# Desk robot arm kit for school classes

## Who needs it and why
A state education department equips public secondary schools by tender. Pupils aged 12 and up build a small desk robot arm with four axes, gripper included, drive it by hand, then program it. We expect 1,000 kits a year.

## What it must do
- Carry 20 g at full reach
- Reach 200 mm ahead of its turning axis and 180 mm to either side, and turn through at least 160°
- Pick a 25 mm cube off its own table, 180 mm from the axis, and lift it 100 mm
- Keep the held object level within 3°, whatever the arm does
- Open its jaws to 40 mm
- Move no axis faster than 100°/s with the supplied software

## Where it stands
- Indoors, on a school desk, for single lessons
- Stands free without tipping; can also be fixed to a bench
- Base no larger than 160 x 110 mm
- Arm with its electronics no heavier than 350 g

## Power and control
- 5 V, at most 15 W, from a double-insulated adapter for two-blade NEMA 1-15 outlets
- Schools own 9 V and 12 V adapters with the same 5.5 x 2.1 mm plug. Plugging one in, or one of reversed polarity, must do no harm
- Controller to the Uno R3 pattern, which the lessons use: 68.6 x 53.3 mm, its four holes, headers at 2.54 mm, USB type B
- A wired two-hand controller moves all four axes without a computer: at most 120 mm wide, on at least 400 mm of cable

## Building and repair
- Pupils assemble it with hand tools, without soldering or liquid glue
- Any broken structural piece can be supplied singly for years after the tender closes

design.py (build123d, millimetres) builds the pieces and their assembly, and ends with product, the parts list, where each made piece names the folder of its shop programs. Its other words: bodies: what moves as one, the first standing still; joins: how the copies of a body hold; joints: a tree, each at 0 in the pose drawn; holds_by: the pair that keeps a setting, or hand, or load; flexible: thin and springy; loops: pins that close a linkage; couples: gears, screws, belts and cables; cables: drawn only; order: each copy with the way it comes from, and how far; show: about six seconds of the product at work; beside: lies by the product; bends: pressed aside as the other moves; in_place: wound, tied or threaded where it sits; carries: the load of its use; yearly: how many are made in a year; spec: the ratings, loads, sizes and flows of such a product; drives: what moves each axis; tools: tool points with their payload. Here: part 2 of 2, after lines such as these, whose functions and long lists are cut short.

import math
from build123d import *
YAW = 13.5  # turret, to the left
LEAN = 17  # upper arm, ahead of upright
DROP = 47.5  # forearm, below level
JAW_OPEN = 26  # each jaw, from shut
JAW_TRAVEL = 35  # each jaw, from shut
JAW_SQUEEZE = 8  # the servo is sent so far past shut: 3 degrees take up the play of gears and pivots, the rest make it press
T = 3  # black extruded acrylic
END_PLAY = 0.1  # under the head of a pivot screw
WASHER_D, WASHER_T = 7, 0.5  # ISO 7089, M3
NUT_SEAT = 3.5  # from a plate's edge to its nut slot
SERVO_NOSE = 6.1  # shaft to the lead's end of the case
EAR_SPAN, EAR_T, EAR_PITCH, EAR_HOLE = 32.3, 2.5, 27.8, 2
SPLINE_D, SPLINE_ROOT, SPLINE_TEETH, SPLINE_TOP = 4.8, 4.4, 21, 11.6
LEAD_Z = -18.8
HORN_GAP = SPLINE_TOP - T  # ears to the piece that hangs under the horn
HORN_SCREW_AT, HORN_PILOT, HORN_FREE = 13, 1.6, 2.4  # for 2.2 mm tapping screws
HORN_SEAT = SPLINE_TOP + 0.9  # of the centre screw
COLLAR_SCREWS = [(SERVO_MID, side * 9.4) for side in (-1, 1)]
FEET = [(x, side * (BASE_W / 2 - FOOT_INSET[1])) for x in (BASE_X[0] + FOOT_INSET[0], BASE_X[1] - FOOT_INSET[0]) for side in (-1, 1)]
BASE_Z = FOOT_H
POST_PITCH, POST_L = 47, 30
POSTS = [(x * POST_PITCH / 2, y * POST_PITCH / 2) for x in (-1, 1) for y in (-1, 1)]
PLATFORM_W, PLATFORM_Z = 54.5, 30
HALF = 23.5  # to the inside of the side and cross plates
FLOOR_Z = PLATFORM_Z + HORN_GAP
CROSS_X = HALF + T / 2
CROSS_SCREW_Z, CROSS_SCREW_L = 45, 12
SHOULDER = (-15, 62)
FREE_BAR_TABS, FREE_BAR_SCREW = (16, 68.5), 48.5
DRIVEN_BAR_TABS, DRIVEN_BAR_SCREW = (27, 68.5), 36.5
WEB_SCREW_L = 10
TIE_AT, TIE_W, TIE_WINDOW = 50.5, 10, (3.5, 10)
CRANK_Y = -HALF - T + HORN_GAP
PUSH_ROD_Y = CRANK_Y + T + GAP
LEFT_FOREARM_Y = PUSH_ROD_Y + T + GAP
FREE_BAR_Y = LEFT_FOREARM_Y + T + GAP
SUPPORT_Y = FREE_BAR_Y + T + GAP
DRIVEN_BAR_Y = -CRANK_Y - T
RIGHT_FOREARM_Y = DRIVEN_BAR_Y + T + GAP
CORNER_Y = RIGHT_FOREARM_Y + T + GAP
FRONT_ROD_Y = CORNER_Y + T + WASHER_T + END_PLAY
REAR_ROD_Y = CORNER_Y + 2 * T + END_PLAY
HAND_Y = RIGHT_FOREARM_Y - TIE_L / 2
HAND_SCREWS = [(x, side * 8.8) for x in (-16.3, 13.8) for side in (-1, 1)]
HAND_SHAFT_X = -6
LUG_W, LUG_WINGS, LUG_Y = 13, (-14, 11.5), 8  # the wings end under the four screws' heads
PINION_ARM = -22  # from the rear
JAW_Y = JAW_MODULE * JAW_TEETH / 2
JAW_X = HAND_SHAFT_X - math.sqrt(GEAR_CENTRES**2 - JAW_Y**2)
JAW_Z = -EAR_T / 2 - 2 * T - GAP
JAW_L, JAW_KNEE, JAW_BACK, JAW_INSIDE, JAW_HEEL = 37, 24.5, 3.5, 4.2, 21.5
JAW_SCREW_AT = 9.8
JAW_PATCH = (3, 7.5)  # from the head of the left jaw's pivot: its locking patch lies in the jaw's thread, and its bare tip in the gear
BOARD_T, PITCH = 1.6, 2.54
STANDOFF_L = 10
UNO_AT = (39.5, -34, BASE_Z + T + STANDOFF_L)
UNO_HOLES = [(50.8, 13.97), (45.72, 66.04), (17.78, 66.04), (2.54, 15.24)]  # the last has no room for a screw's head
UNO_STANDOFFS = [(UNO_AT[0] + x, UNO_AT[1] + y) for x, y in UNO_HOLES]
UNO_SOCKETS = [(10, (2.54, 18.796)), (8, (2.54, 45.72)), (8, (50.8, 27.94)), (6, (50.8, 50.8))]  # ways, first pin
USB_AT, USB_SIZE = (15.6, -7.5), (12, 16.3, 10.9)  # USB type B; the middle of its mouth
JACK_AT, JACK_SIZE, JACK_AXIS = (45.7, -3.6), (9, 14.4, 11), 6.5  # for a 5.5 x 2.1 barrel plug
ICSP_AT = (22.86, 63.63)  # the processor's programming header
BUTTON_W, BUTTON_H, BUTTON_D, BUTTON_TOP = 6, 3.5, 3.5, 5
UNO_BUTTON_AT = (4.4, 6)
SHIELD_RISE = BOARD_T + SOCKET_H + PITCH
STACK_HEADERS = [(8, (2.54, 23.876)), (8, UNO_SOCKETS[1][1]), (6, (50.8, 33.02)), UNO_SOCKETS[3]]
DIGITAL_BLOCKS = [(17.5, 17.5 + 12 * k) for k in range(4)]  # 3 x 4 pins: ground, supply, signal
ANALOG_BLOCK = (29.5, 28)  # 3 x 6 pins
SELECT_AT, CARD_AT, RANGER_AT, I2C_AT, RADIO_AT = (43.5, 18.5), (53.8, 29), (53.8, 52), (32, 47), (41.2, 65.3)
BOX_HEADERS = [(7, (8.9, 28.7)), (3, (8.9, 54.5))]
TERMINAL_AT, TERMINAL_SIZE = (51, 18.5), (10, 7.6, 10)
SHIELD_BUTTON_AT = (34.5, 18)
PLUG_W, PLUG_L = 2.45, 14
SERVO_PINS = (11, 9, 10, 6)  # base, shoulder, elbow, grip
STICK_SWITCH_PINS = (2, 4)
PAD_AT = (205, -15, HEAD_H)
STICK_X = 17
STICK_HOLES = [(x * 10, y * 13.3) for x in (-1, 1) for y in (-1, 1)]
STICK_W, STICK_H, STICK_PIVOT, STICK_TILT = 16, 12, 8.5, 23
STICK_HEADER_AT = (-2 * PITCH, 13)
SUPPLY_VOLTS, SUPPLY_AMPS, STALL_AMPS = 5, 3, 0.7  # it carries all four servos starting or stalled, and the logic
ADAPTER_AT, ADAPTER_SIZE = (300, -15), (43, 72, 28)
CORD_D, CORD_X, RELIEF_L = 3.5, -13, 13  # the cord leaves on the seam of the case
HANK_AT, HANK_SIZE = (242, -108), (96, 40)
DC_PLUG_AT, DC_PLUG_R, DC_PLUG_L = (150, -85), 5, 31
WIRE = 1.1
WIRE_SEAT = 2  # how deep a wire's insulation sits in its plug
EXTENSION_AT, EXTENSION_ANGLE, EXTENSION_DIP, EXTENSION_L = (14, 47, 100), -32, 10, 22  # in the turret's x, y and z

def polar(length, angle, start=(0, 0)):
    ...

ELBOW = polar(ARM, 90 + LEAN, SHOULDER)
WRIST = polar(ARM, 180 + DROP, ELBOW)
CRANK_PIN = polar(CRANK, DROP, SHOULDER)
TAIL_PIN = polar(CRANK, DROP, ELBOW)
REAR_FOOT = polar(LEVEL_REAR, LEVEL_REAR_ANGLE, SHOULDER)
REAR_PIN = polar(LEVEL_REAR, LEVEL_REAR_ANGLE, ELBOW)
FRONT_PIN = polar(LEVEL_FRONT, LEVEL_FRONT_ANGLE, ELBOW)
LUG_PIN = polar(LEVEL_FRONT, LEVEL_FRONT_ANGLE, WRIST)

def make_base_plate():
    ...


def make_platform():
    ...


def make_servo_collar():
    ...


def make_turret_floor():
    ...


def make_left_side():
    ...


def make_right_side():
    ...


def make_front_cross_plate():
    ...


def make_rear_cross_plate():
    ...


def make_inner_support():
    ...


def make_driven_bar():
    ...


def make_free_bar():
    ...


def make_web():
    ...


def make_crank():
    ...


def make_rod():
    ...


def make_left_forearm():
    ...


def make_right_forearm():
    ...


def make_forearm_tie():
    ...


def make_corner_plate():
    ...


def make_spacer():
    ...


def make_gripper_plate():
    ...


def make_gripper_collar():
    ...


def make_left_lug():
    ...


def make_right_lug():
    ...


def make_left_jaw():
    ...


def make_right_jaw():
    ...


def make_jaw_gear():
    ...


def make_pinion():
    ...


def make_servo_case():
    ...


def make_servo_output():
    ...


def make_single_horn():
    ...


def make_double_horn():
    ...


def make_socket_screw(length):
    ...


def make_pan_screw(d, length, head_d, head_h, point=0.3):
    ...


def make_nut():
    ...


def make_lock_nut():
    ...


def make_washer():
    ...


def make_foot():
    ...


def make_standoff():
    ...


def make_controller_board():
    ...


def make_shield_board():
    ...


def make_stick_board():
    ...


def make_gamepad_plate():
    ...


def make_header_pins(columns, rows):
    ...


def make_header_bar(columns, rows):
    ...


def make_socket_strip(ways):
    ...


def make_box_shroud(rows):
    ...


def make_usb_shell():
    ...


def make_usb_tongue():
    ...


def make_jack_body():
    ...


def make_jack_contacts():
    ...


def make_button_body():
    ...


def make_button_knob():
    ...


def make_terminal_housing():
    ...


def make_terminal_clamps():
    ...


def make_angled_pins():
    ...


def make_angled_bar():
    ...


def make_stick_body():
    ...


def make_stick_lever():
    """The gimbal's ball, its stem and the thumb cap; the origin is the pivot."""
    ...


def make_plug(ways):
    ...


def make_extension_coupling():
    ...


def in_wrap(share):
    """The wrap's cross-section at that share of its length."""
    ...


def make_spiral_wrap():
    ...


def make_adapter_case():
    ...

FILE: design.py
def make_adapter_blades():
    """NEMA 1-15."""
    with BuildPart() as blades:
        with Locations(*[(-ADAPTER_SIZE[0] / 2 - 7, 16 + y, ADAPTER_SIZE[2] / 2) for y in (-6.35, 6.35)]):
            Box(16, 1.5, 6.35, align=(Align.MAX, Align.CENTER, Align.CENTER))
            with Locations((-12, 0, 0)):
                Cylinder(1.6, 2, rotation=(90, 0, 0), mode=Mode.SUBTRACT)
        fillet(blades.edges().filter_by(Axis.Y).group_by(Axis.X)[0], 2.5)
    return blades.part


def make_dc_plug_grip():
    with BuildPart() as grip:
        with BuildSketch(Plane.XZ):
            Polygon((0, 0), (4.2, 0), (4.2, 7), (DC_PLUG_R, 9), (DC_PLUG_R, 16), (3.7, 20), (3, DC_PLUG_L), (0, DC_PLUG_L), align=None)
            with Locations(*[(DC_PLUG_R, z) for z in (10.5, 12.5, 14.5)]):  # finger ribs
                Rectangle(0.5, 0.6, mode=Mode.SUBTRACT)
            with Locations(*[(DC_PLUG_R, z) for z in (21, 23.5, 26, 28.5)]):  # strain relief
                Rectangle(5.4, 1, mode=Mode.SUBTRACT)
        revolve(axis=Axis.Z)
    return grip.part


def make_dc_plug_barrel():
    with BuildPart() as barrel:
        with BuildSketch():
            Circle(5.5 / 2)
            Circle(2.1 / 2, mode=Mode.SUBTRACT)
        extrude(amount=-10)
        chamfer(barrel.edges().group_by(Axis.Z)[0].sort_by(SortBy.RADIUS)[-1], 0.4)
    return barrel.part


# Places

TURRET = Rot(0, 0, YAW)
UPRIGHT = Rot(90, 0, 0)  # a flat piece stood up: its z points to the left
HAND = TURRET * Pos(WRIST[0], HAND_Y, WRIST[1])


def layer(y, at=(0, 0), angle=0):
    """An upright piece whose left face lies at y."""
    return TURRET * Pos(at[0], y + T, at[1]) * UPRIGHT * Rot(0, 0, angle)


def from_left(y, at, angle=0):
    """A screw or nut that bears at y and stands to the left of it."""
    return TURRET * Pos(at[0], y, at[1]) * UPRIGHT * Rot(0, 0, angle)


def from_right(y, at, angle=0):
    return from_left(y, at, angle) * Rot(180, 0, 0)


def between_bars(y, at, angle):
    """A piece that lies across the arm, in the middle plane of two bars."""
    return TURRET * Pos(at[0], y, at[1]) * Rot(0, -angle, 0) * Pos(0, 0, -T / 2)


def on_upper_arm(distance):
    return polar(distance, 90 + LEAN, SHOULDER)


OVER = Rot(180, 0, 0)
SERVOS = [  # base, shoulder, elbow, grip
    Pos(0, 0, PLATFORM_Z),
    from_left(HALF + T, SHOULDER, 180),
    from_right(-HALF - T, SHOULDER, 180),
    HAND * Pos(HAND_SHAFT_X, 0, -EAR_T / 2) * Rot(0, 180, 0),
]
HORNS = [servo * Rot(0, 0, angle) for servo, angle in zip(SERVOS, (YAW, LEAN - 90, 180 - DROP, 180 - PINION_ARM))]
HORN_SCREWS = [HORNS[k] * Pos(way * HORN_SCREW_AT, 0, HORN_GAP) * OVER for k, way in ((0, -1), (0, 1), (1, -1), (1, 1), (2, 1), (3, 1))]
LEFT_JAW = HAND * Pos(JAW_X, -JAW_Y, JAW_Z + T) * Rot(0, 0, 180 + JAW_OPEN) * OVER
RIGHT_JAW = HAND * Pos(JAW_X, JAW_Y, JAW_Z) * Rot(0, 0, 180 - JAW_OPEN)
CROSS_SCREWS = [(x, CROSS_SCREW_Z) for x in (-CROSS_X, CROSS_X)]
UNO = Pos(*UNO_AT)
ON_UNO = UNO * Pos(0, 0, BOARD_T)
SHIELD = UNO * Pos(0, 0, SHIELD_RISE)
ON_SHIELD = SHIELD * Pos(0, 0, BOARD_T)
STACK = [SHIELD * Pos(*at) * Rot(0, 180, 0) for _, at in STACK_HEADERS]
HEADERS = {  # columns and rows: places
    (1, 8): STACK[:2],
    (1, 6): [*STACK[2:], ON_SHIELD * Pos(*CARD_AT), ON_SHIELD * Pos(*RADIO_AT) * Rot(0, 0, 90)],
    (1, 4): [ON_SHIELD * Pos(*RANGER_AT), ON_SHIELD * Pos(*I2C_AT)],
    (1, 2): [ON_SHIELD * Pos(*SELECT_AT)],
    (3, 2): [ON_UNO * Pos(*ICSP_AT)],
    (3, 4): [ON_SHIELD * Pos(*at) for at in DIGITAL_BLOCKS],
    (3, 6): [ON_SHIELD * Pos(*ANALOG_BLOCK)],
}
BUTTONS = [ON_UNO * Pos(*UNO_BUTTON_AT), ON_SHIELD * Pos(*SHIELD_BUTTON_AT)]
PAD = Pos(*PAD_AT)
PAD_POSTS = [PAD * Pos(side * STICK_X + x, y) for side in (-1, 1) for x, y in STICK_HOLES]
ON_STICKS = [PAD * Pos(side * STICK_X, 0, T + STANDOFF_L + BOARD_T) for side in (-1, 1)]
ADAPTER = Pos(*ADAPTER_AT)
DC_PLUG = Pos(*DC_PLUG_AT, DC_PLUG_R) * Rot(0, 90, 0)
EXTENSION = TURRET * Pos(*EXTENSION_AT) * Rot(0, 0, EXTENSION_ANGLE) * Rot(0, 90 + EXTENSION_DIP, 0) * Rot(0, 0, 180) * Pos(-PITCH, 0, 0)


def digital(number, column=0):
    """The seat of a plug on a digital pin's ground (0), supply (1) or signal (2); the rows run from AREF and ground down to D0."""
    group, row = divmod(15 - number, 4)
    return ON_SHIELD * Pos(*DIGITAL_BLOCKS[group], PITCH) * Pos(column * PITCH, row * PITCH)


def analog(number, column):
    return ON_SHIELD * Pos(*ANALOG_BLOCK, PITCH) * Pos(column * PITCH, number * PITCH)


SERVO_PLUGS = [digital(number) for number in SERVO_PINS]
# Each stick's ground, 5 V, x, y and switch
SHIELD_PLUGS = [seat for n, switch in enumerate(STICK_SWITCH_PINS) for seat in (analog(2 * n, 0), analog(2 * n, 1), analog(2 * n, 2), analog(2 * n + 1, 2), digital(switch, 2))]
STICK_PLUGS = [stick * Pos(*STICK_HEADER_AT) * Pos(k * PITCH, 1.5 + PITCH, PITCH / 2) * Rot(-90, 0, 0) for stick in ON_STICKS for k in range(5)]

if __name__ == "__main__":
    collar, rod, spacer = make_servo_collar(), make_rod(), make_spacer()
    case, output, single_horn, double_horn = make_servo_case(), make_servo_output(), make_single_horn(), make_double_horn()
    m3 = {length: make_socket_screw(length) for length in (6, 8, 10, 12, 16, POST_L)}
    nut, lock_nut, washer, standoff, foot = make_nut(), make_lock_nut(), make_washer(), make_standoff(), make_foot()
    horn_screw, centre_screw, board_screw = make_pan_screw(2.2, 6.5, 4.2, 1.8, 1.7), make_pan_screw(2.5, 5, 5, 2.1), make_pan_screw(3, 5, 5.6, 2.4)
    bars, pins = {size: make_header_bar(*size) for size in HEADERS}, {size: make_header_pins(*size) for size in HEADERS}
    sockets = {ways: make_socket_strip(ways) for ways in (6, 8, 10)}
    button, knob, servo_plug, wire_plug = make_button_body(), make_button_knob(), make_plug(3), make_plug(1)
    stick_board, stick_body, stick_lever, angled_bar, angled_pins = make_stick_board(), make_stick_body(), make_stick_lever(), make_angled_bar(), make_angled_pins()
    assembly = Compound(children=[
        Pos(0, 0, BASE_Z) * make_base_plate(),  # Base plate-1
        *[Pos(x, y, BASE_Z) * foot for x, y in FEET],  # Foot
        Pos(0, 0, PLATFORM_Z) * make_platform(),  # Platform-1
        *[Pos(x, y, BASE_Z) * OVER * m3[POST_L] for x, y in POSTS],  # Post screw
        *[Pos(x, y, BASE_Z + T) * nut for x, y in POSTS],  # Nut
        *[servo * case for servo in SERVOS],  # Servo case
        *[place * output for place in HORNS],  # Servo output
        *[place * double_horn for place in HORNS[:2]],  # Double horn
        *[place * single_horn for place in HORNS[2:]],  # Single horn
        *[place * Pos(0, 0, HORN_SEAT) * centre_screw for place in HORNS],  # Centre screw
        *[place * horn_screw for place in HORN_SCREWS],  # Horn screw
        *[servo * Pos(0, 0, -EAR_T - T) * collar for servo in SERVOS[:3]],  # Servo collar
        *[servo * Pos(x, y, -EAR_T - T) * OVER * m3[10] for servo in SERVOS[:3] for x, y in COLLAR_SCREWS],  # Clamp screw
        TURRET * Pos(0, 0, FLOOR_Z) * make_turret_floor(),  # Turret floor-1
        layer(-HALF - T) * make_left_side(),  # Left side-1
        layer(HALF) * make_right_side(),  # Right side-1
        TURRET * Pos(-HALF - T, 0, 0) * Rot(0, 0, 90) * UPRIGHT * make_front_cross_plate(),  # Front cross plate-1
        TURRET * Pos(HALF, 0, 0) * Rot(0, 0, 90) * UPRIGHT * make_rear_cross_plate(),  # Rear cross plate-1
        layer(SUPPORT_Y) * make_inner_support(),  # Inner support-1
        *[from_right(HALF + T, at) * m3[CROSS_SCREW_L] for at in CROSS_SCREWS],  # Screw M3x12
        *[from_left(-HALF - T, at) * m3[CROSS_SCREW_L] for at in CROSS_SCREWS],  # Screw M3x12
        *[from_left(HALF - NUT_SEAT, at) * nut for at in CROSS_SCREWS],  # Nut
        *[from_right(NUT_SEAT - HALF, at) * nut for at in CROSS_SCREWS],  # Nut
        from_left(FREE_BAR_Y - END_PLAY, SHOULDER) * m3[12],  # Screw M3x12-5
        from_right(SUPPORT_Y + T, SHOULDER) * lock_nut,  # Lock nut-1
        layer(DRIVEN_BAR_Y, SHOULDER, 90 + LEAN) * make_driven_bar(),  # Driven bar-1
        layer(FREE_BAR_Y, SHOULDER, 90 + LEAN) * make_free_bar(),  # Free bar-1
        between_bars(FREE_BAR_Y + T, SHOULDER, 90 + LEAN) * make_web(),  # Web-1
        from_left(FREE_BAR_Y, on_upper_arm(FREE_BAR_SCREW)) * m3[WEB_SCREW_L],  # Screw M3x10-1
        from_right(DRIVEN_BAR_Y + T, on_upper_arm(DRIVEN_BAR_SCREW)) * m3[WEB_SCREW_L],  # Screw M3x10-2
        from_right(FREE_BAR_Y + T + NUT_SEAT, on_upper_arm(FREE_BAR_SCREW), LEAN) * nut,  # Nut-9
        from_left(DRIVEN_BAR_Y - NUT_SEAT, on_upper_arm(DRIVEN_BAR_SCREW), LEAN) * nut,  # Nut-10
        from_left(LEFT_FOREARM_Y - END_PLAY, ELBOW) * m3[6],  # Pivot M3x6-1
        from_right(CORNER_Y + T + END_PLAY, ELBOW) * m3[10],  # Pivot M3x10-1
        layer(CRANK_Y, SHOULDER, DROP) * make_crank(),  # Crank-1
        layer(PUSH_ROD_Y, CRANK_PIN, 90 + LEAN) * rod,  # Rod-1
        *[from_right(PUSH_ROD_Y + T + k * WASHER_T, CRANK_PIN) * washer for k in (0, 1)],  # Washer
        from_right(PUSH_ROD_Y + T + 2 * WASHER_T, CRANK_PIN) * m3[12],  # Screw M3x12-6
        from_left(CRANK_Y - END_PLAY, CRANK_PIN) * lock_nut,  # Lock nut-2
        layer(LEFT_FOREARM_Y, ELBOW, 180 + DROP) * make_left_forearm(),  # Left forearm-1
        layer(RIGHT_FOREARM_Y, ELBOW, 180 + DROP) * make_right_forearm(),  # Right forearm-1
        between_bars(HAND_Y, polar(TIE_AT, 180 + DROP, ELBOW), DROP) * make_forearm_tie(),  # Forearm tie-1
        from_left(PUSH_ROD_Y - END_PLAY, TAIL_PIN) * m3[6],  # Pivot M3x6-2
        layer(CORNER_Y, ELBOW) * make_corner_plate(),  # Corner plate-1
        layer(CORNER_Y + T, REAR_PIN) * spacer,  # Spacer-1
        from_right(REAR_ROD_Y + T + END_PLAY, REAR_PIN) * m3[10],  # Pivot M3x10-2
        layer(REAR_ROD_Y, REAR_FOOT, 90 + LEAN) * rod,  # Rod-2
        from_left(HALF - END_PLAY, REAR_FOOT) * m3[8],  # Pivot M3x8-1
        from_left(REAR_ROD_Y, REAR_FOOT) * washer,  # Washer-3
        layer(FRONT_ROD_Y, FRONT_PIN, 180 + DROP) * rod,  # Rod-3
        from_left(CORNER_Y - END_PLAY, FRONT_PIN) * m3[8],  # Pivot M3x8-2
        from_left(FRONT_ROD_Y, FRONT_PIN) * washer,  # Washer-4
        HAND * Pos(0, 0, -EAR_T / 2 - T) * make_gripper_plate(),  # Gripper plate-1
        HAND * Pos(0, 0, EAR_T / 2) * make_gripper_collar(),  # Gripper collar-1
        layer(HAND_Y - LUG_Y - T, WRIST) * make_left_lug(),  # Left lug-1
        layer(HAND_Y + LUG_Y, WRIST) * make_right_lug(),  # Right lug-1
        *[HAND * Pos(x, y, EAR_T / 2 + T) * m3[10] for x, y in HAND_SCREWS],  # Clamp screw
        from_left(LEFT_FOREARM_Y - END_PLAY, WRIST) * m3[8],  # Pivot M3x8-3
        from_right(RIGHT_FOREARM_Y + T + END_PLAY, WRIST) * m3[8],  # Pivot M3x8-4
        *[layer(HAND_Y + LUG_Y + k * T, LUG_PIN) * spacer for k in (1, 2, 3)],  # Spacer
        from_right(FRONT_ROD_Y + T + END_PLAY, LUG_PIN) * m3[16],  # Pivot M3x16-1
        HORNS[3] * Pos(0, 0, HORN_GAP) * make_pinion(),  # Pinion-1
        LEFT_JAW * make_left_jaw(),  # Left jaw-1
        LEFT_JAW * Pos(JAW_SCREW_AT, 0, T) * spacer,  # Spacer-5
        LEFT_JAW * Pos(0, 0, 2 * T) * make_jaw_gear(),  # Jaw gear-1
        LEFT_JAW * Pos(JAW_SCREW_AT, 0, 3 * T) * m3[10],  # Screw M3x10-3
        HAND * Pos(JAW_X, -JAW_Y, END_PLAY - EAR_T / 2) * m3[12],  # Pivot M3x12-1
        RIGHT_JAW * make_right_jaw(),  # Right jaw-1
        HAND * Pos(JAW_X, JAW_Y, END_PLAY - EAR_T / 2) * m3[6],  # Pivot M3x6-3
        *[Pos(x, y, BASE_Z + T) * standoff for x, y in UNO_STANDOFFS],  # Nylon pillar
        *[Pos(x, y, BASE_Z) * OVER * m3[8] for x, y in UNO_STANDOFFS],  # Screw M3x8
        UNO * make_controller_board(),  # Controller board-1
        *[ON_UNO * Pos(*at) * board_screw for at in UNO_HOLES[:3]],  # Board screw
        ON_UNO * Pos(*USB_AT) * make_usb_shell(),  # USB shell-1
        ON_UNO * Pos(*USB_AT) * make_usb_tongue(),  # USB tongue-1
        ON_UNO * Pos(*JACK_AT) * make_jack_body(),  # Jack body-1
        ON_UNO * Pos(*JACK_AT) * make_jack_contacts(),  # Jack contacts-1
        ON_UNO * Pos(*UNO_SOCKETS[0][1]) * sockets[10],  # Socket 1x10-1
        *[ON_UNO * Pos(*at) * sockets[8] for _, at in UNO_SOCKETS[1:3]],  # Socket 1x8
        ON_UNO * Pos(*UNO_SOCKETS[3][1]) * sockets[6],  # Socket 1x6-1
        *[place * bars[3, 2] for place in HEADERS[3, 2]],  # Bar 3x2
        *[place * pins[3, 2] for place in HEADERS[3, 2]],  # Pins 3x2
        BUTTONS[0] * button,  # Reset switch-1
        BUTTONS[0] * knob,  # Reset knob-1
        SHIELD * make_shield_board(),  # Shield board-1
        *[place * bars[1, 8] for place in HEADERS[1, 8]],  # Bar 1x8
        *[place * pins[1, 8] for place in HEADERS[1, 8]],  # Pins 1x8
        *[place * bars[1, 6] for place in HEADERS[1, 6]],  # Bar 1x6
        *[place * pins[1, 6] for place in HEADERS[1, 6]],  # Pins 1x6
        *[place * bars[1, 4] for place in HEADERS[1, 4]],  # Bar 1x4
        *[place * pins[1, 4] for place in HEADERS[1, 4]],  # Pins 1x4
        *[place * bars[1, 2] for place in HEADERS[1, 2]],  # Bar 1x2
        *[place * pins[1, 2] for place in HEADERS[1, 2]],  # Pins 1x2
        *[place * bars[3, 4] for place in HEADERS[3, 4]],  # Bar 3x4
        *[place * pins[3, 4] for place in HEADERS[3, 4]],  # Pins 3x4
        *[place * bars[3, 6] for place in HEADERS[3, 6]],  # Bar 3x6
        *[place * pins[3, 6] for place in HEADERS[3, 6]],  # Pins 3x6
        ON_SHIELD * Pos(*BOX_HEADERS[0][1]) * make_box_shroud(7),  # Shroud 2x7-1
        ON_SHIELD * Pos(*BOX_HEADERS[0][1]) * make_header_pins(2, 7),  # Pins 2x7-1
        ON_SHIELD * Pos(*BOX_HEADERS[1][1]) * make_box_shroud(3),  # Shroud 2x3-1
        ON_SHIELD * Pos(*BOX_HEADERS[1][1]) * make_header_pins(2, 3),  # Pins 2x3-1
        ON_SHIELD * Pos(*TERMINAL_AT) * make_terminal_housing(),  # Terminal housing-1
        ON_SHIELD * Pos(*TERMINAL_AT) * make_terminal_clamps(),  # Terminal clamps-1
        BUTTONS[1] * button,  # Shield switch-1
        BUTTONS[1] * knob,  # Shield knob-1
        *[place * servo_plug for place in SERVO_PLUGS],  # Servo plug
        *[place * wire_plug for place in SHIELD_PLUGS + STICK_PLUGS],  # Wire plug
        EXTENSION * make_extension_coupling(),  # Extension coupling-1
        make_spiral_wrap(),  # Spiral wrap-1
        PAD * make_gamepad_plate(),  # Gamepad plate-1
        *[place * Pos(0, 0, T) * standoff for place in PAD_POSTS],  # Brass pillar
        *[place * OVER * m3[8] for place in PAD_POSTS],  # Screw M3x8
        *[place * Pos(0, 0, T + STANDOFF_L + BOARD_T) * board_screw for place in PAD_POSTS],  # Board screw
        *[place * Pos(0, 0, -BOARD_T) * stick_board for place in ON_STICKS],  # Stick board
        *[place * stick_body for place in ON_STICKS],  # Stick body
        *[place * Pos(0, 0, STICK_PIVOT) * stick_lever for place in ON_STICKS],  # Stick lever
        *[place * Pos(*STICK_HEADER_AT) * angled_bar for place in ON_STICKS],  # Angled bar
        *[place * Pos(*STICK_HEADER_AT) * angled_pins for place in ON_STICKS],  # Angled pins
        ADAPTER * make_adapter_case(),  # Adapter case-1
        ADAPTER * make_adapter_blades(),  # Adapter blades-1
        DC_PLUG * make_dc_plug_grip(),  # DC plug grip-1
        DC_PLUG * make_dc_plug_barrel(),  # DC plug barrel-1
    ])


def copies(piece, *numbers):
    return [f"{piece}-{n}" for n in numbers]


def point(place, x=0, y=0, z=0):
    return list((place * Pos(x, y, z)).position)


def way(place, x, y, z):
    return list((place * Pos(x, y, z)).position - place.position)


def pin(at, y):
    return point(TURRET, at[0], y, at[1])


UP, DOWN = [0, 0, 1], [0, 0, -1]
LEFT, RIGHT, FRONT, REAR = way(TURRET, 0, -1, 0), way(TURRET, 0, 1, 0), way(TURRET, -1, 0, 0), way(TURRET, 1, 0, 0)
ACROSS_WEB = way(layer(0, angle=LEAN), 1, 0, 0)


def put(names, side=None, travel=20):
    return {"put": [names] if isinstance(names, str) else names} | ({"from": side, "travel": travel} if side else {})


def hinge(name, on, moves, at, axis, span=None):
    return {"name": name, "type": "hinge", "on": on, "moves": moves, "at": at, "axis": axis} | ({"range": span} if span else {})


def servo(n):
    return [f"Servo case-{n}", f"Servo output-{n}"]


def bought(name, material, finish, grams):
    return {"bought": name, "material": material, "finish": finish, "grams": grams}


def thread(d, pitch, z0, z1, male=False):
    return {"threads": [{"male": male, "d": d, "pitch": pitch, "from": [0, 0, z0], "to": [0, 0, z1]}]}


def header(size, *numbers):
    return [[f"Bar {size}-{n}", f"Pins {size}-{n}"] for n in numbers]


def abreast(body, place, count=3, pitch=WIRE):
    """A station of a flat lead: its wires lie side by side along the place's x and run along its z."""
    return [[body, point(place, (k - (count - 1) / 2) * pitch), way(place, 0, 0, 1)] for k in range(count)]


def course(first, last, frame, stops):
    """Stations on a smooth line from one station to another; a stop is a body, a point in the frame and the way that the wires lie side by side."""
    ends = [sum((Vector(wire[1]) for wire in station), Vector()) / len(station) for station in (first, last)]
    points = [ends[0], *[Vector(point(frame, *at)) for _, at, _ in stops], ends[1]]
    stations = []
    for (body, _, across), before, here, after in zip(stops, points, points[1:], points[2:]):
        along = ((here - before).normalized() + (after - here).normalized()).normalized()
        side = Vector(way(frame, *across))
        stations.append(abreast(body, Plane(here, x_dir=side - along * side.dot(along), z_dir=along).location, len(first)))
    return [first, *stations, last]


def wires(colours, stations, d=WIRE):
    return [{"d": d, "finish": f"{colour} plastic", "through": list(through)} for colour, through in zip(colours, zip(*stations))]


def out_of_servo(body, n):
    return abreast(body, SERVOS[n] * Pos(SERVO_NOSE - 1, 0, LEAD_Z) * Rot(0, 90, 0) * Rot(0, 0, 90))


def to_shield(n, layer_in_wrap, first, frame, stops):
    """A servo lead's way to the wrap, through it, and round into its plug."""
    lift = (1.5 - layer_in_wrap) * WIRE
    wrapped = [abreast("base", in_wrap(k / 6).location * Pos(0, lift)) for k in range(7)]
    plug = SERVO_PLUGS[n] * Pos(PITCH, 0, PLUG_L)
    x, y, z = point(plug)
    loop = [(66 + lift / 2, -21.5 - lift, 65), (62.5, -20 - lift / 2, 58 - lift), (x, -14, 55 - lift), (x, y - 3.5, 53.2 - lift / 2)]
    mouth = abreast("base", plug * OVER, pitch=PITCH)
    return [*course(first, wrapped[0], frame, stops), *wrapped[1:-1],
            *course(wrapped[-1], mouth, WORLD, [("base", at, ALONG_X) for at in loop]), abreast("base", plug * OVER * Pos(0, 0, WIRE_SEAT), pitch=PITCH)]


def in_coupling(depth):
    return abreast("rear rod", EXTENSION * Pos(PITCH, 0, depth), pitch=PITCH)


def in_plugs(plugs, depth, turn):
    return [abreast("base", plug * Pos(0, 0, PLUG_L - depth) * turn, 1)[0] for plug in plugs]


WORLD = Location()
ALONG_X, ALONG_Y, STACKED, HANGING = (1, 0, 0), (0, 1, 0), (0, 0, 1), (0, 0, -1)
LEAD = ("#6b3a22", "#d8402a", "#f0a020")  # brown ground, red supply, orange signal
LONG_LEAD = ("#181818", "#d8402a", "#f0f0f0")  # the extension's black, red and white
RAINBOW = ("#6b3a22", "#d8402a", "#f08020", "#f0d030", "#2a9a60", "#2a60c0", "#7040a0", "#909090", "#f0f0f0", "#181818")
BASE_LEAD = to_shield(0, 0, out_of_servo("base", 0), WORLD, [
    ("base", (20, 0, 10), ALONG_Y), ("base", (33, 1, 16), ALONG_Y), ("base", (36, 3, 38), ALONG_Y), ("base", (31, 3, 59), ALONG_Y),
    ("base", (25, 3.5, 72), (-1, 1, 0)), ("base", (21, 4.5, 83), (-2, 1, 0)), ("base", (16.5, 8, 94), (-1, 0, 0)), ("base", (15.5, 9.5, 101.5), (-2, 0, 1))])
ELBOW_LEAD = to_shield(2, 1, out_of_servo("turret", 2), TURRET, [
    ("turret", (-26, -49.5, 62), STACKED), ("turret", (-24.5, -55, 66), (-1, 0, 2)), ("turret", (-16, -53, 74), (-1, 0, 1)),
    ("turret", (-10, -42, 87), (-1, 0, 1)), ("turret", (-1, -30, 98), (-1, 0, 1)), ("turret", (9, -18, 104), (-1, 0, 2)), ("turret", (14, -2, 103.5), STACKED)])
SHOULDER_LEAD = to_shield(1, 2, out_of_servo("turret", 1), TURRET, [
    ("turret", (-26, 49.5, 62), HANGING), ("turret", (-23.5, 56, 64), HANGING), ("turret", (-12, 54, 70), (1, 0, -2)), ("turret", (7, 42, 87), (1, 0, -2)),
    ("turret", (27, 36, 87), HANGING), ("turret", (28, 24, 92), HANGING), ("turret", (17, 17, 97.5), HANGING), ("turret", (15.5, 10, 102), HANGING)])
GRIP_LEAD = [
    *course(out_of_servo("gripper", 3), in_coupling(0), TURRET, [
        ("gripper", (-109, 4, 100), ALONG_Y), ("gripper", (-108.5, 8, 108), (-1, 1, 0)), ("gripper", (-104, 17, 115), (-1, 0, 0)), ("gripper", (-90, 37, 103), STACKED),
        ("forearm", (-65, 53, 90), STACKED), ("upper arm", (-27, 62, 76), STACKED), ("rear rod", (-7, 57, 86), STACKED), ("rear rod", (7, 50.5, 98), STACKED)]),
    in_coupling(WIRE_SEAT)]
EXTENSION_LEAD = [in_coupling(EXTENSION_L - WIRE_SEAT), *to_shield(3, 3, in_coupling(EXTENSION_L), TURRET, [
    ("rear rod", (36.5, 29, 97), STACKED), ("turret", (32, 21.5, 100), STACKED), ("turret", (19, 19.5, 102), STACKED), ("turret", (15.5, 12, 103), STACKED)])]

RIBBON = [  # ten wires of 500 mm
    in_plugs(SHIELD_PLUGS, WIRE_SEAT, WORLD),
    *course(in_plugs(SHIELD_PLUGS, 0, WORLD), in_plugs(STICK_PLUGS, 0, OVER), WORLD, [
        ("base", (88, 9, 55), (0, 3, -1)), ("base", (116, 14, 55), (0, 3, -2)), ("base", (170, 28, 55), (0, 3, -2)), ("base", (230, 45, 42), (0, 2, -1)),
        ("base", (280, 75, 18), (-1, 1, 0)), ("base", (280, 125, 5), (-2, -1, 0)), ("base", (234, 135, 3), (0, -1, 0)), ("base", (207, 97, 6), ALONG_X),
        ("base", (205, 55, 15), ALONG_X)]),
    in_plugs(STICK_PLUGS, WIRE_SEAT, OVER)]
HANK = [  # a figure of eight, each lap lying on the last
    (polar(HANK_SIZE[0] / 2, turn, HANK_AT)[0], polar(HANK_SIZE[1] / 2, -2 * turn, HANK_AT)[1], CORD_D * (0.6 + turn / 360 * (1 + polar(1, turn)[1] ** 2)))
    for turn in range(0, 841, 30)]
CORD = course(abreast("base", ADAPTER * Pos(CORD_X, -ADAPTER_SIZE[1] / 2 - RELIEF_L, ADAPTER_SIZE[2] / 2) * UPRIGHT, 1),
              abreast("base", DC_PLUG * Pos(0, 0, DC_PLUG_L) * OVER, 1), WORLD, [("base", at, STACKED) for at in HANK])

CUT_PIECES = [
    "Base plate", "Platform", "Servo collar", "Turret floor", "Left side", "Right side", "Front cross plate", "Rear cross plate", "Inner support",
    "Driven bar", "Free bar", "Web", "Crank", "Rod", "Left forearm", "Right forearm", "Forearm tie", "Corner plate", "Spacer",
    "Gripper plate", "Gripper collar", "Left lug", "Right lug", "Pinion", "Jaw gear", "Left jaw", "Right jaw", "Gamepad plate",
]
SERVO = "hobby servo MG90S micro 13 g, metal gears, 4.8 V, 0.18 N m"
STICK = "thumb joystick, RKJXV pattern, two 10 k tracks, centring spring and push switch"
SOLDERED = {  # board: its parts, the one with the legs last
    "Controller board-1": [["USB tongue-1", "USB shell-1"], ["Jack body-1", "Jack contacts-1"], ["Reset knob-1", "Reset switch-1"],
                           ["Socket 1x10-1"], ["Socket 1x8-1"], ["Socket 1x8-2"], ["Socket 1x6-1"], *header("3x2", 1)],
    "Shield board-1": [*header("1x8", 1, 2), *header("1x6", 1, 2, 3, 4), *header("1x4", 1, 2), *header("1x2", 1), *header("3x4", 1, 2, 3, 4), *header("3x6", 1),
                       ["Shroud 2x7-1", "Pins 2x7-1"], ["Shroud 2x3-1", "Pins 2x3-1"], ["Terminal housing-1", "Terminal clamps-1"], ["Shield knob-1", "Shield switch-1"]],
    **{f"Stick board-{n}": [[f"Angled bar-{n}", f"Angled pins-{n}"], [f"Stick lever-{n}", f"Stick body-{n}"]] for n in (1, 2)},
}
PLUGGED = [  # a socket or plug, and the pins that its contacts grip
    ("Socket 1x10-1", "Pins 1x8-1"), ("Socket 1x8-1", "Pins 1x8-2"), ("Socket 1x8-2", "Pins 1x6-1"), ("Socket 1x6-1", "Pins 1x6-2"),
    *[(f"Servo plug-{n}", f"Pins 3x4-{(15 - number) // 4 + 1}") for n, number in enumerate(SERVO_PINS, 1)],
    *[(f"Wire plug-{n}", "Pins 3x6-1") for n in (1, 2, 3, 4, 6, 7, 8, 9)],
    *[(f"Wire plug-{5 * n}", f"Pins 3x4-{(15 - number) // 4 + 1}") for n, number in enumerate(STICK_SWITCH_PINS, 1)],
    *[(f"Wire plug-{11 + k}", f"Angled pins-{1 + k // 5}") for k in range(10)],
]
GAMEPAD = [
    "Gamepad plate-1", *copies("Brass pillar", *range(1, 9)), *copies("Screw M3x8", *range(5, 13)), *copies("Board screw", *range(4, 12)),
    *[name for piece in ("Stick board", "Stick body", "Stick lever", "Angled bar", "Angled pins") for name in copies(piece, 1, 2)],
]

product = {
    "name": "Four-servo acrylic robot arm with gamepad",
    "yearly": 1000,
    "pieces": {
        **{name: {"folder": name.lower().replace(" ", "_"), "material": "acrylic", "finish": "black plastic"} for name in CUT_PIECES},
        "Servo case": bought(SERVO, "PC", "#403e3a plastic", 12.3),
        "Servo output": bought(SERVO, "brass", "brass", 0.7) | thread(2.5, 0.45, SPLINE_TOP, SPLINE_TOP - 5),
        "Single horn": bought("servo horn, one arm, 21-tooth 4.8 mm spline", "POM", "black plastic", 0.25),
        "Double horn": bought("servo horn, two arms, 21-tooth 4.8 mm spline", "POM", "black plastic", 0.35),
        "Centre screw": {"bought": "ISO7045 M2.5x5"},
        "Horn screw": {"bought": "TAPPING 2.2x6.5", "finish": "copper"},
        **{f"Screw M3x{n}": {"bought": f"ISO4762 M3x{n}", "finish": "stainless steel"} for n in (8, 10, 12)},
        # The sheet gives a thread of only one diameter, which strips at about 600 N; no screw is loaded with over 100.
        **{f"Pivot M3x{n}": {"bought": f"ISO4762 M3x{n} with nylon locking patch", "finish": "stainless steel"} for n in (6, 8, 10, 16)},
        "Pivot M3x12": {"bought": f"ISO4762 M3x12 with nylon locking patch from {JAW_PATCH[0]} to {JAW_PATCH[1]} mm under the head", "finish": "stainless steel"},
        # A collar is a spring on the servo's ears. Its screws are plain and run free, so that touching is felt; a quarter of a turn more
        # gives 17 N each, bends the collar to under a third of its strength and holds 0.25 N m before the window has to
        "Clamp screw": {"bought": "ISO4762 M3x10", "finish": "stainless steel"},
        "Post screw": bought(f"socket cap screw M3 x {POST_L}, threaded up to its head", "stainless steel 304", "stainless steel", 2.1) | thread(3, 0.5, 0, -POST_L, male=True),
        "Nut": {"bought": "ISO4032 M3", "finish": "stainless steel"},
        "Lock nut": {"bought": "ISO10511 M3", "finish": "stainless steel"},
        "Washer": {"bought": "ISO7089 M3", "finish": "stainless steel"},
        "Foot": bought("self-adhesive rubber foot 12 x 3.5, cylindrical, 2 kg", "polyurethane", "black rubber", 0.47),
        "Nylon pillar": bought("nylon pillar M3 x 10, tapped through", "PA6", "black plastic", 0.24) | thread(3, 0.5, 0, STANDOFF_L),
        "Brass pillar": bought("brass pillar M3 x 10, tapped through", "brass", "brass", 1.76) | thread(3, 0.5, 0, STANDOFF_L),
        "Controller board": {"folder": "controller_board", "material": "FR4", "finish": "#17418c plastic"},
        "Shield board": {"folder": "shield_board", "material": "FR4", "finish": "#17418c plastic"},
        "Stick board": {"folder": "stick_board", "material": "FR4", "finish": "black plastic"},
        "Board screw": {"bought": "ISO7045 M3x5", "finish": "stainless steel"},
        "USB shell": bought("USB type B socket for boards", "brass", "nickel", 2.8),
        "USB tongue": bought("USB type B socket for boards", "PBT", "white plastic", 0.5),
        "Jack body": bought("barrel jack DC-005, 5.5 x 2.1, three lugs, 5 A", "PBT", "black plastic", 1.2),
        "Jack contacts": bought("barrel jack DC-005, 5.5 x 2.1, three lugs, 5 A", "brass", "nickel", 0.26),
        **{f"Socket 1x{n}": bought(f"socket strip 1x{n}, 2.54 mm, 3 A", "PBT", "black plastic", 0.045 * n) for n in (6, 8, 10)},
        **{f"Bar {c}x{r}": bought(f"pin strip {c}x{r}, 2.54 mm, 3 A", "PBT", "black plastic", 0.02 * c * r) for c, r in HEADERS},
        **{f"Pins {c}x{r}": bought(f"pin strip {c}x{r}, 2.54 mm, 3 A", "brass", "tin", 0.04 * c * r) for c, r in HEADERS},
        **{f"Shroud 2x{r}": bought(f"box header 2x{r}, 2.54 mm", "PBT", "black plastic", 0.5 + 0.12 * r) for r, _ in BOX_HEADERS},
        **{f"Pins 2x{r}": bought(f"box header 2x{r}, 2.54 mm", "brass", "tin", 0.08 * r) for r, _ in BOX_HEADERS},
        "Terminal housing": bought("screw terminal KF301, 2 poles, 5 mm, 10 A", "PA6", "#2a78e0 plastic", 0.5),
        "Terminal clamps": bought("screw terminal KF301, 2 poles, 5 mm, 10 A", "brass", "nickel", 1.2),
        "Reset switch": bought("tact switch 6 x 6, red knob, 50 mA", "PA6", "nickel", 0.25),
        "Reset knob": bought("tact switch 6 x 6, red knob, 50 mA", "POM", "#c8655a plastic", 0.03),
        "Shield switch": bought("tact switch 6 x 6, black knob, 50 mA", "PA6", "dark grey plastic", 0.25),
        "Shield knob": bought("tact switch 6 x 6, black knob, 50 mA", "POM", "black plastic", 0.03),
        "Servo plug": bought("servo lead plug, 3 ways, 2.54 mm, 3 A", "PBT", "black plastic", 0.4),
        "Wire plug": bought("jumper wire plug, 1 way, 2.54 mm", "PBT", "black plastic", 0.13),
        "Extension coupling": bought("servo extension lead 200 mm, its socket with the servo's plug in it", "PBT", "black plastic", 1),
        "Spiral wrap": bought("spiral cable wrap 6 mm", "HDPE", "black plastic", 0.8) | {"flexible": True},
        "Stick body": bought(STICK, "PA6", "grey plastic", 4.5),
        "Stick lever": bought(STICK, "ABS", "#2c2c2e plastic", 2.5),
        "Angled bar": bought("pin strip 1x5, angled, 2.54 mm", "PBT", "black plastic", 0.1),
        "Angled pins": bought("pin strip 1x5, angled, 2.54 mm", "brass", "tin", 0.25),
        "Adapter case": bought("wall adapter 5 V 3 A, double insulated, short-circuit proof", "ABS", "black plastic", 62),
        "Adapter blades": bought("wall adapter 5 V 3 A, double insulated, short-circuit proof", "brass", "nickel", 2.5),
        "DC plug grip": bought("DC plug 5.5 x 2.1, moulded on the adapter's lead", "PVC", "black plastic", 2.5),
        "DC plug barrel": bought("DC plug 5.5 x 2.1, moulded on the adapter's lead", "brass", "nickel", 1.2),
    },
    "bodies": {
        "base": ["Base plate-1"],
        "turret": ["Turret floor-1", "Left side-1", "Right side-1", "Front cross plate-1", "Rear cross plate-1", "Inner support-1", "Servo output-1", "Double horn-1", "Centre screw-1",
                   *copies("Horn screw", 1, 2), *copies("Servo case", 2, 3), *copies("Servo collar", 2, 3), *copies("Clamp screw", 3, 4, 5, 6),
                   *copies("Screw M3x12", 1, 2, 3, 4), *copies("Nut", 5, 6, 7, 8), "Screw M3x12-5", "Lock nut-1"],
        "upper arm": ["Driven bar-1", "Free bar-1", "Web-1", "Servo output-2", "Double horn-2", "Centre screw-2", *copies("Horn screw", 3, 4),
                      *copies("Screw M3x10", 1, 2), "Pivot M3x10-1", *copies("Nut", 9, 10), "Pivot M3x6-1"],
        "crank": ["Crank-1", "Servo output-3", "Single horn-1", "Centre screw-3", "Horn screw-5"],
        "push rod": ["Rod-1", "Washer-1", "Washer-2", "Screw M3x12-6", "Lock nut-2"],
        "forearm": ["Left forearm-1", "Right forearm-1", "Forearm tie-1", "Pivot M3x6-2"],
        "corner": ["Corner plate-1", "Spacer-1", "Pivot M3x10-2"],
        "rear rod": ["Rod-2", "Pivot M3x8-1", "Washer-3", "Extension coupling-1"],
        "front rod": ["Rod-3", "Pivot M3x8-2", "Washer-4"],
        "gripper": ["Gripper plate-1", "Gripper collar-1", "Left lug-1", "Right lug-1", "Servo case-4", *copies("Clamp screw", 7, 8, 9, 10),
                    *copies("Pivot M3x8", 3, 4), *copies("Spacer", 2, 3, 4), "Pivot M3x16-1"],
        "pinion": ["Pinion-1", "Servo output-4", "Single horn-2", "Centre screw-4", "Horn screw-6"],
        "left jaw": ["Left jaw-1", "Jaw gear-1", "Spacer-5", "Screw M3x10-3", "Pivot M3x12-1"],
        "right jaw": ["Right jaw-1", "Pivot M3x6-3"],
        "left stick": ["Stick lever-1"],
        "right stick": ["Stick lever-2"],
        "reset knob": ["Reset knob-1"],
        "shield knob": ["Shield knob-1"],
    },
    "joins": [
        *[[foot, "Base plate-1", "glue"] for foot in copies("Foot", 1, 2, 3, 4)],
        *[["Forearm tie-1", bar, "press"] for bar in ("Left forearm-1", "Right forearm-1")],
        *[[unit[-1], board, "solder"] for board, units in SOLDERED.items() for unit in units],
        *[[*unit, "press"] for units in SOLDERED.values() for unit in units if unit[0].startswith(("Bar", "Angled bar"))],
        *[[plug, pins, "press"] for plug, pins in PLUGGED],
    ],
    # The controller's limits for base, shoulder and elbow are 180, 90 and 80 degrees apart
    # It also keeps the two arms 25 to 150 degrees apart at the elbow, the jaws off the table and within SIDE_REACH; each range is listed alone
    # Standing free with 20 g, the weight then acts up to 41 mm to the side and 31 ahead, inside the feet. Without SIDE_REACH it acts up to 47 to the side, still inside them. A program without SLEW needs BENCH_HOLES.
    "joints": [
        hinge("base turn", "base", "turret", [0, 0, FLOOR_Z], UP, [-90 - YAW, 90 - YAW]),
        hinge("shoulder", "turret", "upper arm", pin(SHOULDER, DRIVEN_BAR_Y), LEFT, [-15 - LEAN, 75 - LEAN]),
        hinge("elbow", "turret", "crank", pin(SHOULDER, CRANK_Y), LEFT, [-5 - DROP, 75 - DROP]),
        hinge("elbow pivot", "upper arm", "forearm", pin(ELBOW, HAND_Y), LEFT),
        hinge("crank pin", "crank", "push rod", pin(CRANK_PIN, PUSH_ROD_Y), LEFT),
        hinge("corner pivot", "upper arm", "corner", pin(ELBOW, CORNER_Y), LEFT),
        hinge("rear rod foot", "turret", "rear rod", pin(REAR_FOOT, HALF + T), LEFT),
        hinge("front rod head", "corner", "front rod", pin(FRONT_PIN, FRONT_ROD_Y), LEFT),
        hinge("wrist", "forearm", "gripper", point(HAND), LEFT),
        hinge("grip", "gripper", "pinion", point(SERVOS[3]), UP, [JAW_OPEN - JAW_TRAVEL, JAW_OPEN + JAW_SQUEEZE]),
        hinge("left jaw", "gripper", "left jaw", point(LEFT_JAW), UP),
        hinge("right jaw", "gripper", "right jaw", point(RIGHT_JAW), UP),
        *[{"name": name, "type": "ball", "on": "base", "moves": name, "at": point(place, z=STICK_PIVOT), "axis": UP,
           "range": [-STICK_TILT, STICK_TILT], "holds_by": [f"Stick body-{n}", f"Stick lever-{n}"]}
          for n, (name, place) in enumerate(zip(("left stick", "right stick"), ON_STICKS), 1)],
        *[{"name": f"{name} knob", "type": "slide", "on": "base", "moves": f"{name} knob", "at": point(place, z=BUTTON_TOP), "axis": DOWN, "range": [0, 0.25],
           "holds_by": [f"{name.title()} switch-1", f"{name.title()} knob-1"]} for name, place in zip(("reset", "shield"), BUTTONS)],
    ],
    "loops": [
        {"between": ["push rod", "forearm"], "at": pin(TAIL_PIN, LEFT_FOREARM_Y), "axis": LEFT},
        {"between": ["rear rod", "corner"], "at": pin(REAR_PIN, REAR_ROD_Y), "axis": LEFT},
        {"between": ["front rod", "gripper"], "at": pin(LUG_PIN, FRONT_ROD_Y), "axis": LEFT},
    ],
    "couples": [
        {"follows": "left jaw", "drive": "grip", "ratio": -1, "between": ["Jaw gear-1", "Pinion-1"]},
        {"follows": "right jaw", "drive": "left jaw", "ratio": -1, "between": ["Right jaw-1", "Left jaw-1"]},
    ],
    "bends": [["Spiral wrap-1", "Rod-2"]],
    "drives": [{"joint": joint, "by": servo(n), "rated": 0.09, "peak": 0.18, "speed": 500} for n, joint in enumerate(("base turn", "shoulder", "elbow", "grip"), 1)],
    "tools": [{"on": "Gripper plate-1", "at": point(HAND, JAW_X - JAW_L + 5, 0, JAW_Z + T / 2), "payload_kg": 0.02}],
    # Rails: the adapter gives 5 V 3 A to the controller's jack, and shuts down on a short. The peak is 4 x 0.7 + 0.1 = 2.9 A.
    #   VIN, 5 V, 2.8 A: from the jack through two MOSFETs, which block a reversed adapter or one of over 5.8 V, and up the stacking header.
    #   SERVO, 5 V, 2.8 A: through a 3 A resettable fuse, from VIN or from 5 to 6.4 V on the shield's terminal, which has a diode and cuts VIN off.
    #   +5V, 0.1 A: from VIN or USB through Schottky diodes and a 0.5 A fuse, for the processor, the USB bridge and the sticks. +3V3, 0.05 A: from the regulator.
    # Each servo has its driver and potentiometer inside and draws 0.1 to 0.2 A at work, 0.3 to 0.7 A stalled, through its own three-core lead:
    #   base D11, BASE_LEAD; shoulder D9, SHOULDER_LEAD; elbow D10, ELBOW_LEAD; grip D6, GRIP_LEAD and EXTENSION_LEAD.
    # Sticks, through RIBBON: left A0, A1 and switch D2; right A2, A3 and switch D4. There is no brake, fan or stop button: pulling the plug stops it.
    "cables": [
        *[wire for lead in (BASE_LEAD, SHOULDER_LEAD, ELBOW_LEAD, GRIP_LEAD) for wire in wires(LEAD, lead)],
        *wires(LONG_LEAD, EXTENSION_LEAD),
        *wires(RAINBOW, RIBBON),
        *wires(["black"], CORD, CORD_D),
    ],
    "order": [
        put("Base plate-1"),
        put(copies("Foot", 1, 2, 3, 4), DOWN),
        put(copies("Nut", 1, 2, 3, 4), UP),
        put(copies("Nylon pillar", 1, 2, 3, 4), UP),
        put(copies("Screw M3x8", 1, 2, 3, 4), DOWN),
        {"group": "platform", "steps": [put("Platform-1"), put(servo(1), DOWN), put("Servo collar-1", DOWN), put(copies("Clamp screw", 1, 2), DOWN)]},
        put("@platform", UP, 30),
        put(copies("Post screw", 1, 2, 3, 4), DOWN, 35),  # up through nuts and platform; the nuts are then run down tight
        {"group": "floor", "steps": [put("Turret floor-1"), put("Double horn-1", UP), put(copies("Horn screw", 1, 2), DOWN)]},
        put("@floor", UP),
        put("Centre screw-1", UP),
        {"group": "core", "steps": [
            put("Inner support-1"), put("Free bar-1", LEFT), put("Screw M3x12-5", LEFT), put("Lock nut-1", RIGHT),
            put("Web-1", RIGHT), put("Nut-9", ACROSS_WEB), put("Screw M3x10-1", LEFT), put("Front cross plate-1", FRONT), put("Rear cross plate-1", REAR)]},
        put("@core", UP, 30),
        {"group": "driven bar", "steps": [put("Driven bar-1"), put("Double horn-2", LEFT), put(copies("Horn screw", 3, 4), RIGHT)]},
        {"group": "right side", "steps": [
            put("Right side-1"), put(servo(2), RIGHT), put("Servo collar-2", RIGHT), put(copies("Clamp screw", 3, 4), RIGHT),
            put("@driven bar", LEFT), put("Centre screw-2", LEFT)]},
        put("@right side", RIGHT, 30),
        put("Nut-5", FRONT), put("Nut-6", REAR), put(copies("Screw M3x12", 1, 2), RIGHT),
        put("Nut-10", ACROSS_WEB), put("Screw M3x10-2", RIGHT),
        # Washers and spacers go onto their screw first, and it carries them into place
        {"group": "push rod", "steps": [put("Screw M3x12-6"), put("Washer-2", LEFT), put("Washer-1", LEFT), put("Rod-1", LEFT)]},
        {"group": "crank", "steps": [
            put("Crank-1"), put("Single horn-1", RIGHT), put("Horn screw-5", LEFT), put("@push rod", RIGHT), put("Lock nut-2", LEFT)]},
        {"group": "left side", "steps": [
            put("Left side-1"), put(servo(3), LEFT), put("Servo collar-3", LEFT), put(copies("Clamp screw", 5, 6), LEFT), put("@crank", RIGHT), put("Centre screw-3", RIGHT)]},
        put("Left forearm-1", LEFT), put("Pivot M3x6-1", LEFT),
        put("@left side", LEFT, 30),
        put("Nut-7", FRONT), put("Nut-8", REAR), put(copies("Screw M3x12", 3, 4), LEFT), put("Pivot M3x6-2", LEFT),
        put("Forearm tie-1", RIGHT), put("Right forearm-1", RIGHT),
        {"group": "rear rod", "steps": [put("Rod-2"), put("Pivot M3x10-2", RIGHT), put("Spacer-1", LEFT), put("Corner plate-1", LEFT)]},
        put("Pivot M3x8-1", LEFT), put("Washer-3", RIGHT), put("@rear rod", RIGHT), put("Pivot M3x10-1", RIGHT),
        {"group": "pinion", "steps": [put("Pinion-1"), put("Single horn-2", DOWN), put("Horn screw-6", UP)]},
        {"group": "left jaw", "steps": [put("Jaw gear-1"), put("Screw M3x10-3", DOWN), put("Spacer-5", UP), put("Left jaw-1", UP)]},
        {"group": "gripper", "steps": [
            put("Gripper collar-1"),
            {"put": ["Right lug-1"], "path": [[0, 0, -T - 0.05], way(TURRET, 2, 0, 0), way(TURRET, 12.5, 0, -17.3)]},
            put("Left lug-1", DOWN), put(servo(4), DOWN, 25), put("Gripper plate-1", DOWN), put(copies("Clamp screw", 7, 8, 9, 10), UP),
            put("Right jaw-1", DOWN), put("Pivot M3x6-3", UP), put("@left jaw", DOWN), put("Pivot M3x12-1", UP), put("@pinion", DOWN), put("Centre screw-4", DOWN)]},
        put("@gripper", FRONT, 50),
        put("Pivot M3x8-3", LEFT), put("Pivot M3x8-4", RIGHT),
        {"group": "front rod", "steps": [put("Rod-3"), put("Pivot M3x16-1", RIGHT), *[put(name, LEFT) for name in copies("Spacer", 4, 3, 2)]]},
        put("Pivot M3x8-2", LEFT), put("Washer-4", RIGHT), put("@front rod", RIGHT),
        {"group": "controller", "steps": [put("Controller board-1"), *[put(unit, UP) for unit in SOLDERED["Controller board-1"]]]},
        put("@controller", UP), put(copies("Board screw", 1, 2, 3), UP),  # bootloader and program go in through its ICSP header before the shield covers it
        {"group": "shield", "steps": [put("Shield board-1"), *[put(unit, DOWN if n < len(STACK) else UP) for n, unit in enumerate(SOLDERED["Shield board-1"])]]},
        put("@shield", UP),
        *[{"group": f"stick {n}", "steps": [put(f"Stick board-{n}"), *[put(unit, UP) for unit in SOLDERED[f"Stick board-{n}"]]]} for n in (1, 2)],
        {"group": "gamepad", "steps": [
            put("Gamepad plate-1"), put(copies("Brass pillar", *range(1, 9)), UP), put(copies("Screw M3x8", *range(5, 13)), DOWN),
            put("@stick 1", UP), put("@stick 2", UP), put(copies("Board screw", *range(4, 12)), UP)]},
        put("@gamepad", UP),
        *[put(plug, [0, 1, 0] if pins.startswith("Angled") else UP, 10) for plug, pins in PLUGGED[len(STACK):]],
        put("Extension coupling-1", RIGHT),
        {"put": ["Spiral wrap-1"], "in_place": "wound"},
        put(["Adapter case-1", "Adapter blades-1"], UP, 30), put(["DC plug grip-1", "DC plug barrel-1"], UP),
    ],
    "show": [
        {"move": {"shoulder": 44, "elbow": 18, "grip": -9}, "seconds": 1.2},
        {"move": {"grip": 22}, "seconds": 0.6},
        {"move": {"shoulder": -5, "elbow": -40}, "seconds": 1.2},
        {"move": {"base turn": 70}, "seconds": 1.2},
        {"move": {"shoulder": 44, "elbow": 18}, "seconds": 1},
        {"move": {"grip": 0}, "seconds": 0.5},
        {"move": {"base turn": 0, "shoulder": 0, "elbow": 0}, "seconds": 1.2},
    ],
    "carries": [{"on": ["Left jaw-1", "Right jaw-1"], "newtons": 0.2}],
    "beside": [*GAMEPAD, "Adapter case-1", "Adapter blades-1", "DC plug grip-1", "DC plug barrel-1"],
    # The arm with its boards weighs about 287 g; the gamepad (60 g) and the adapter (70 g) lie beside it on their leads and steady nothing.
    "spec": {
        "grams": 287, "volts": SUPPLY_VOLTS, "watts": SUPPLY_VOLTS * SUPPLY_AMPS,
        "work": [{"drive": "grip", "by": "motor", "out": "right jaw", "travel": JAW_TRAVEL, "newtons": 40, "rated": 90}],  # 1.2 N at each tip
        "loads": [{"joint": joint, "newton_metres": 0.18} for joint in ("base turn", "shoulder", "elbow", "grip")],
    },
}
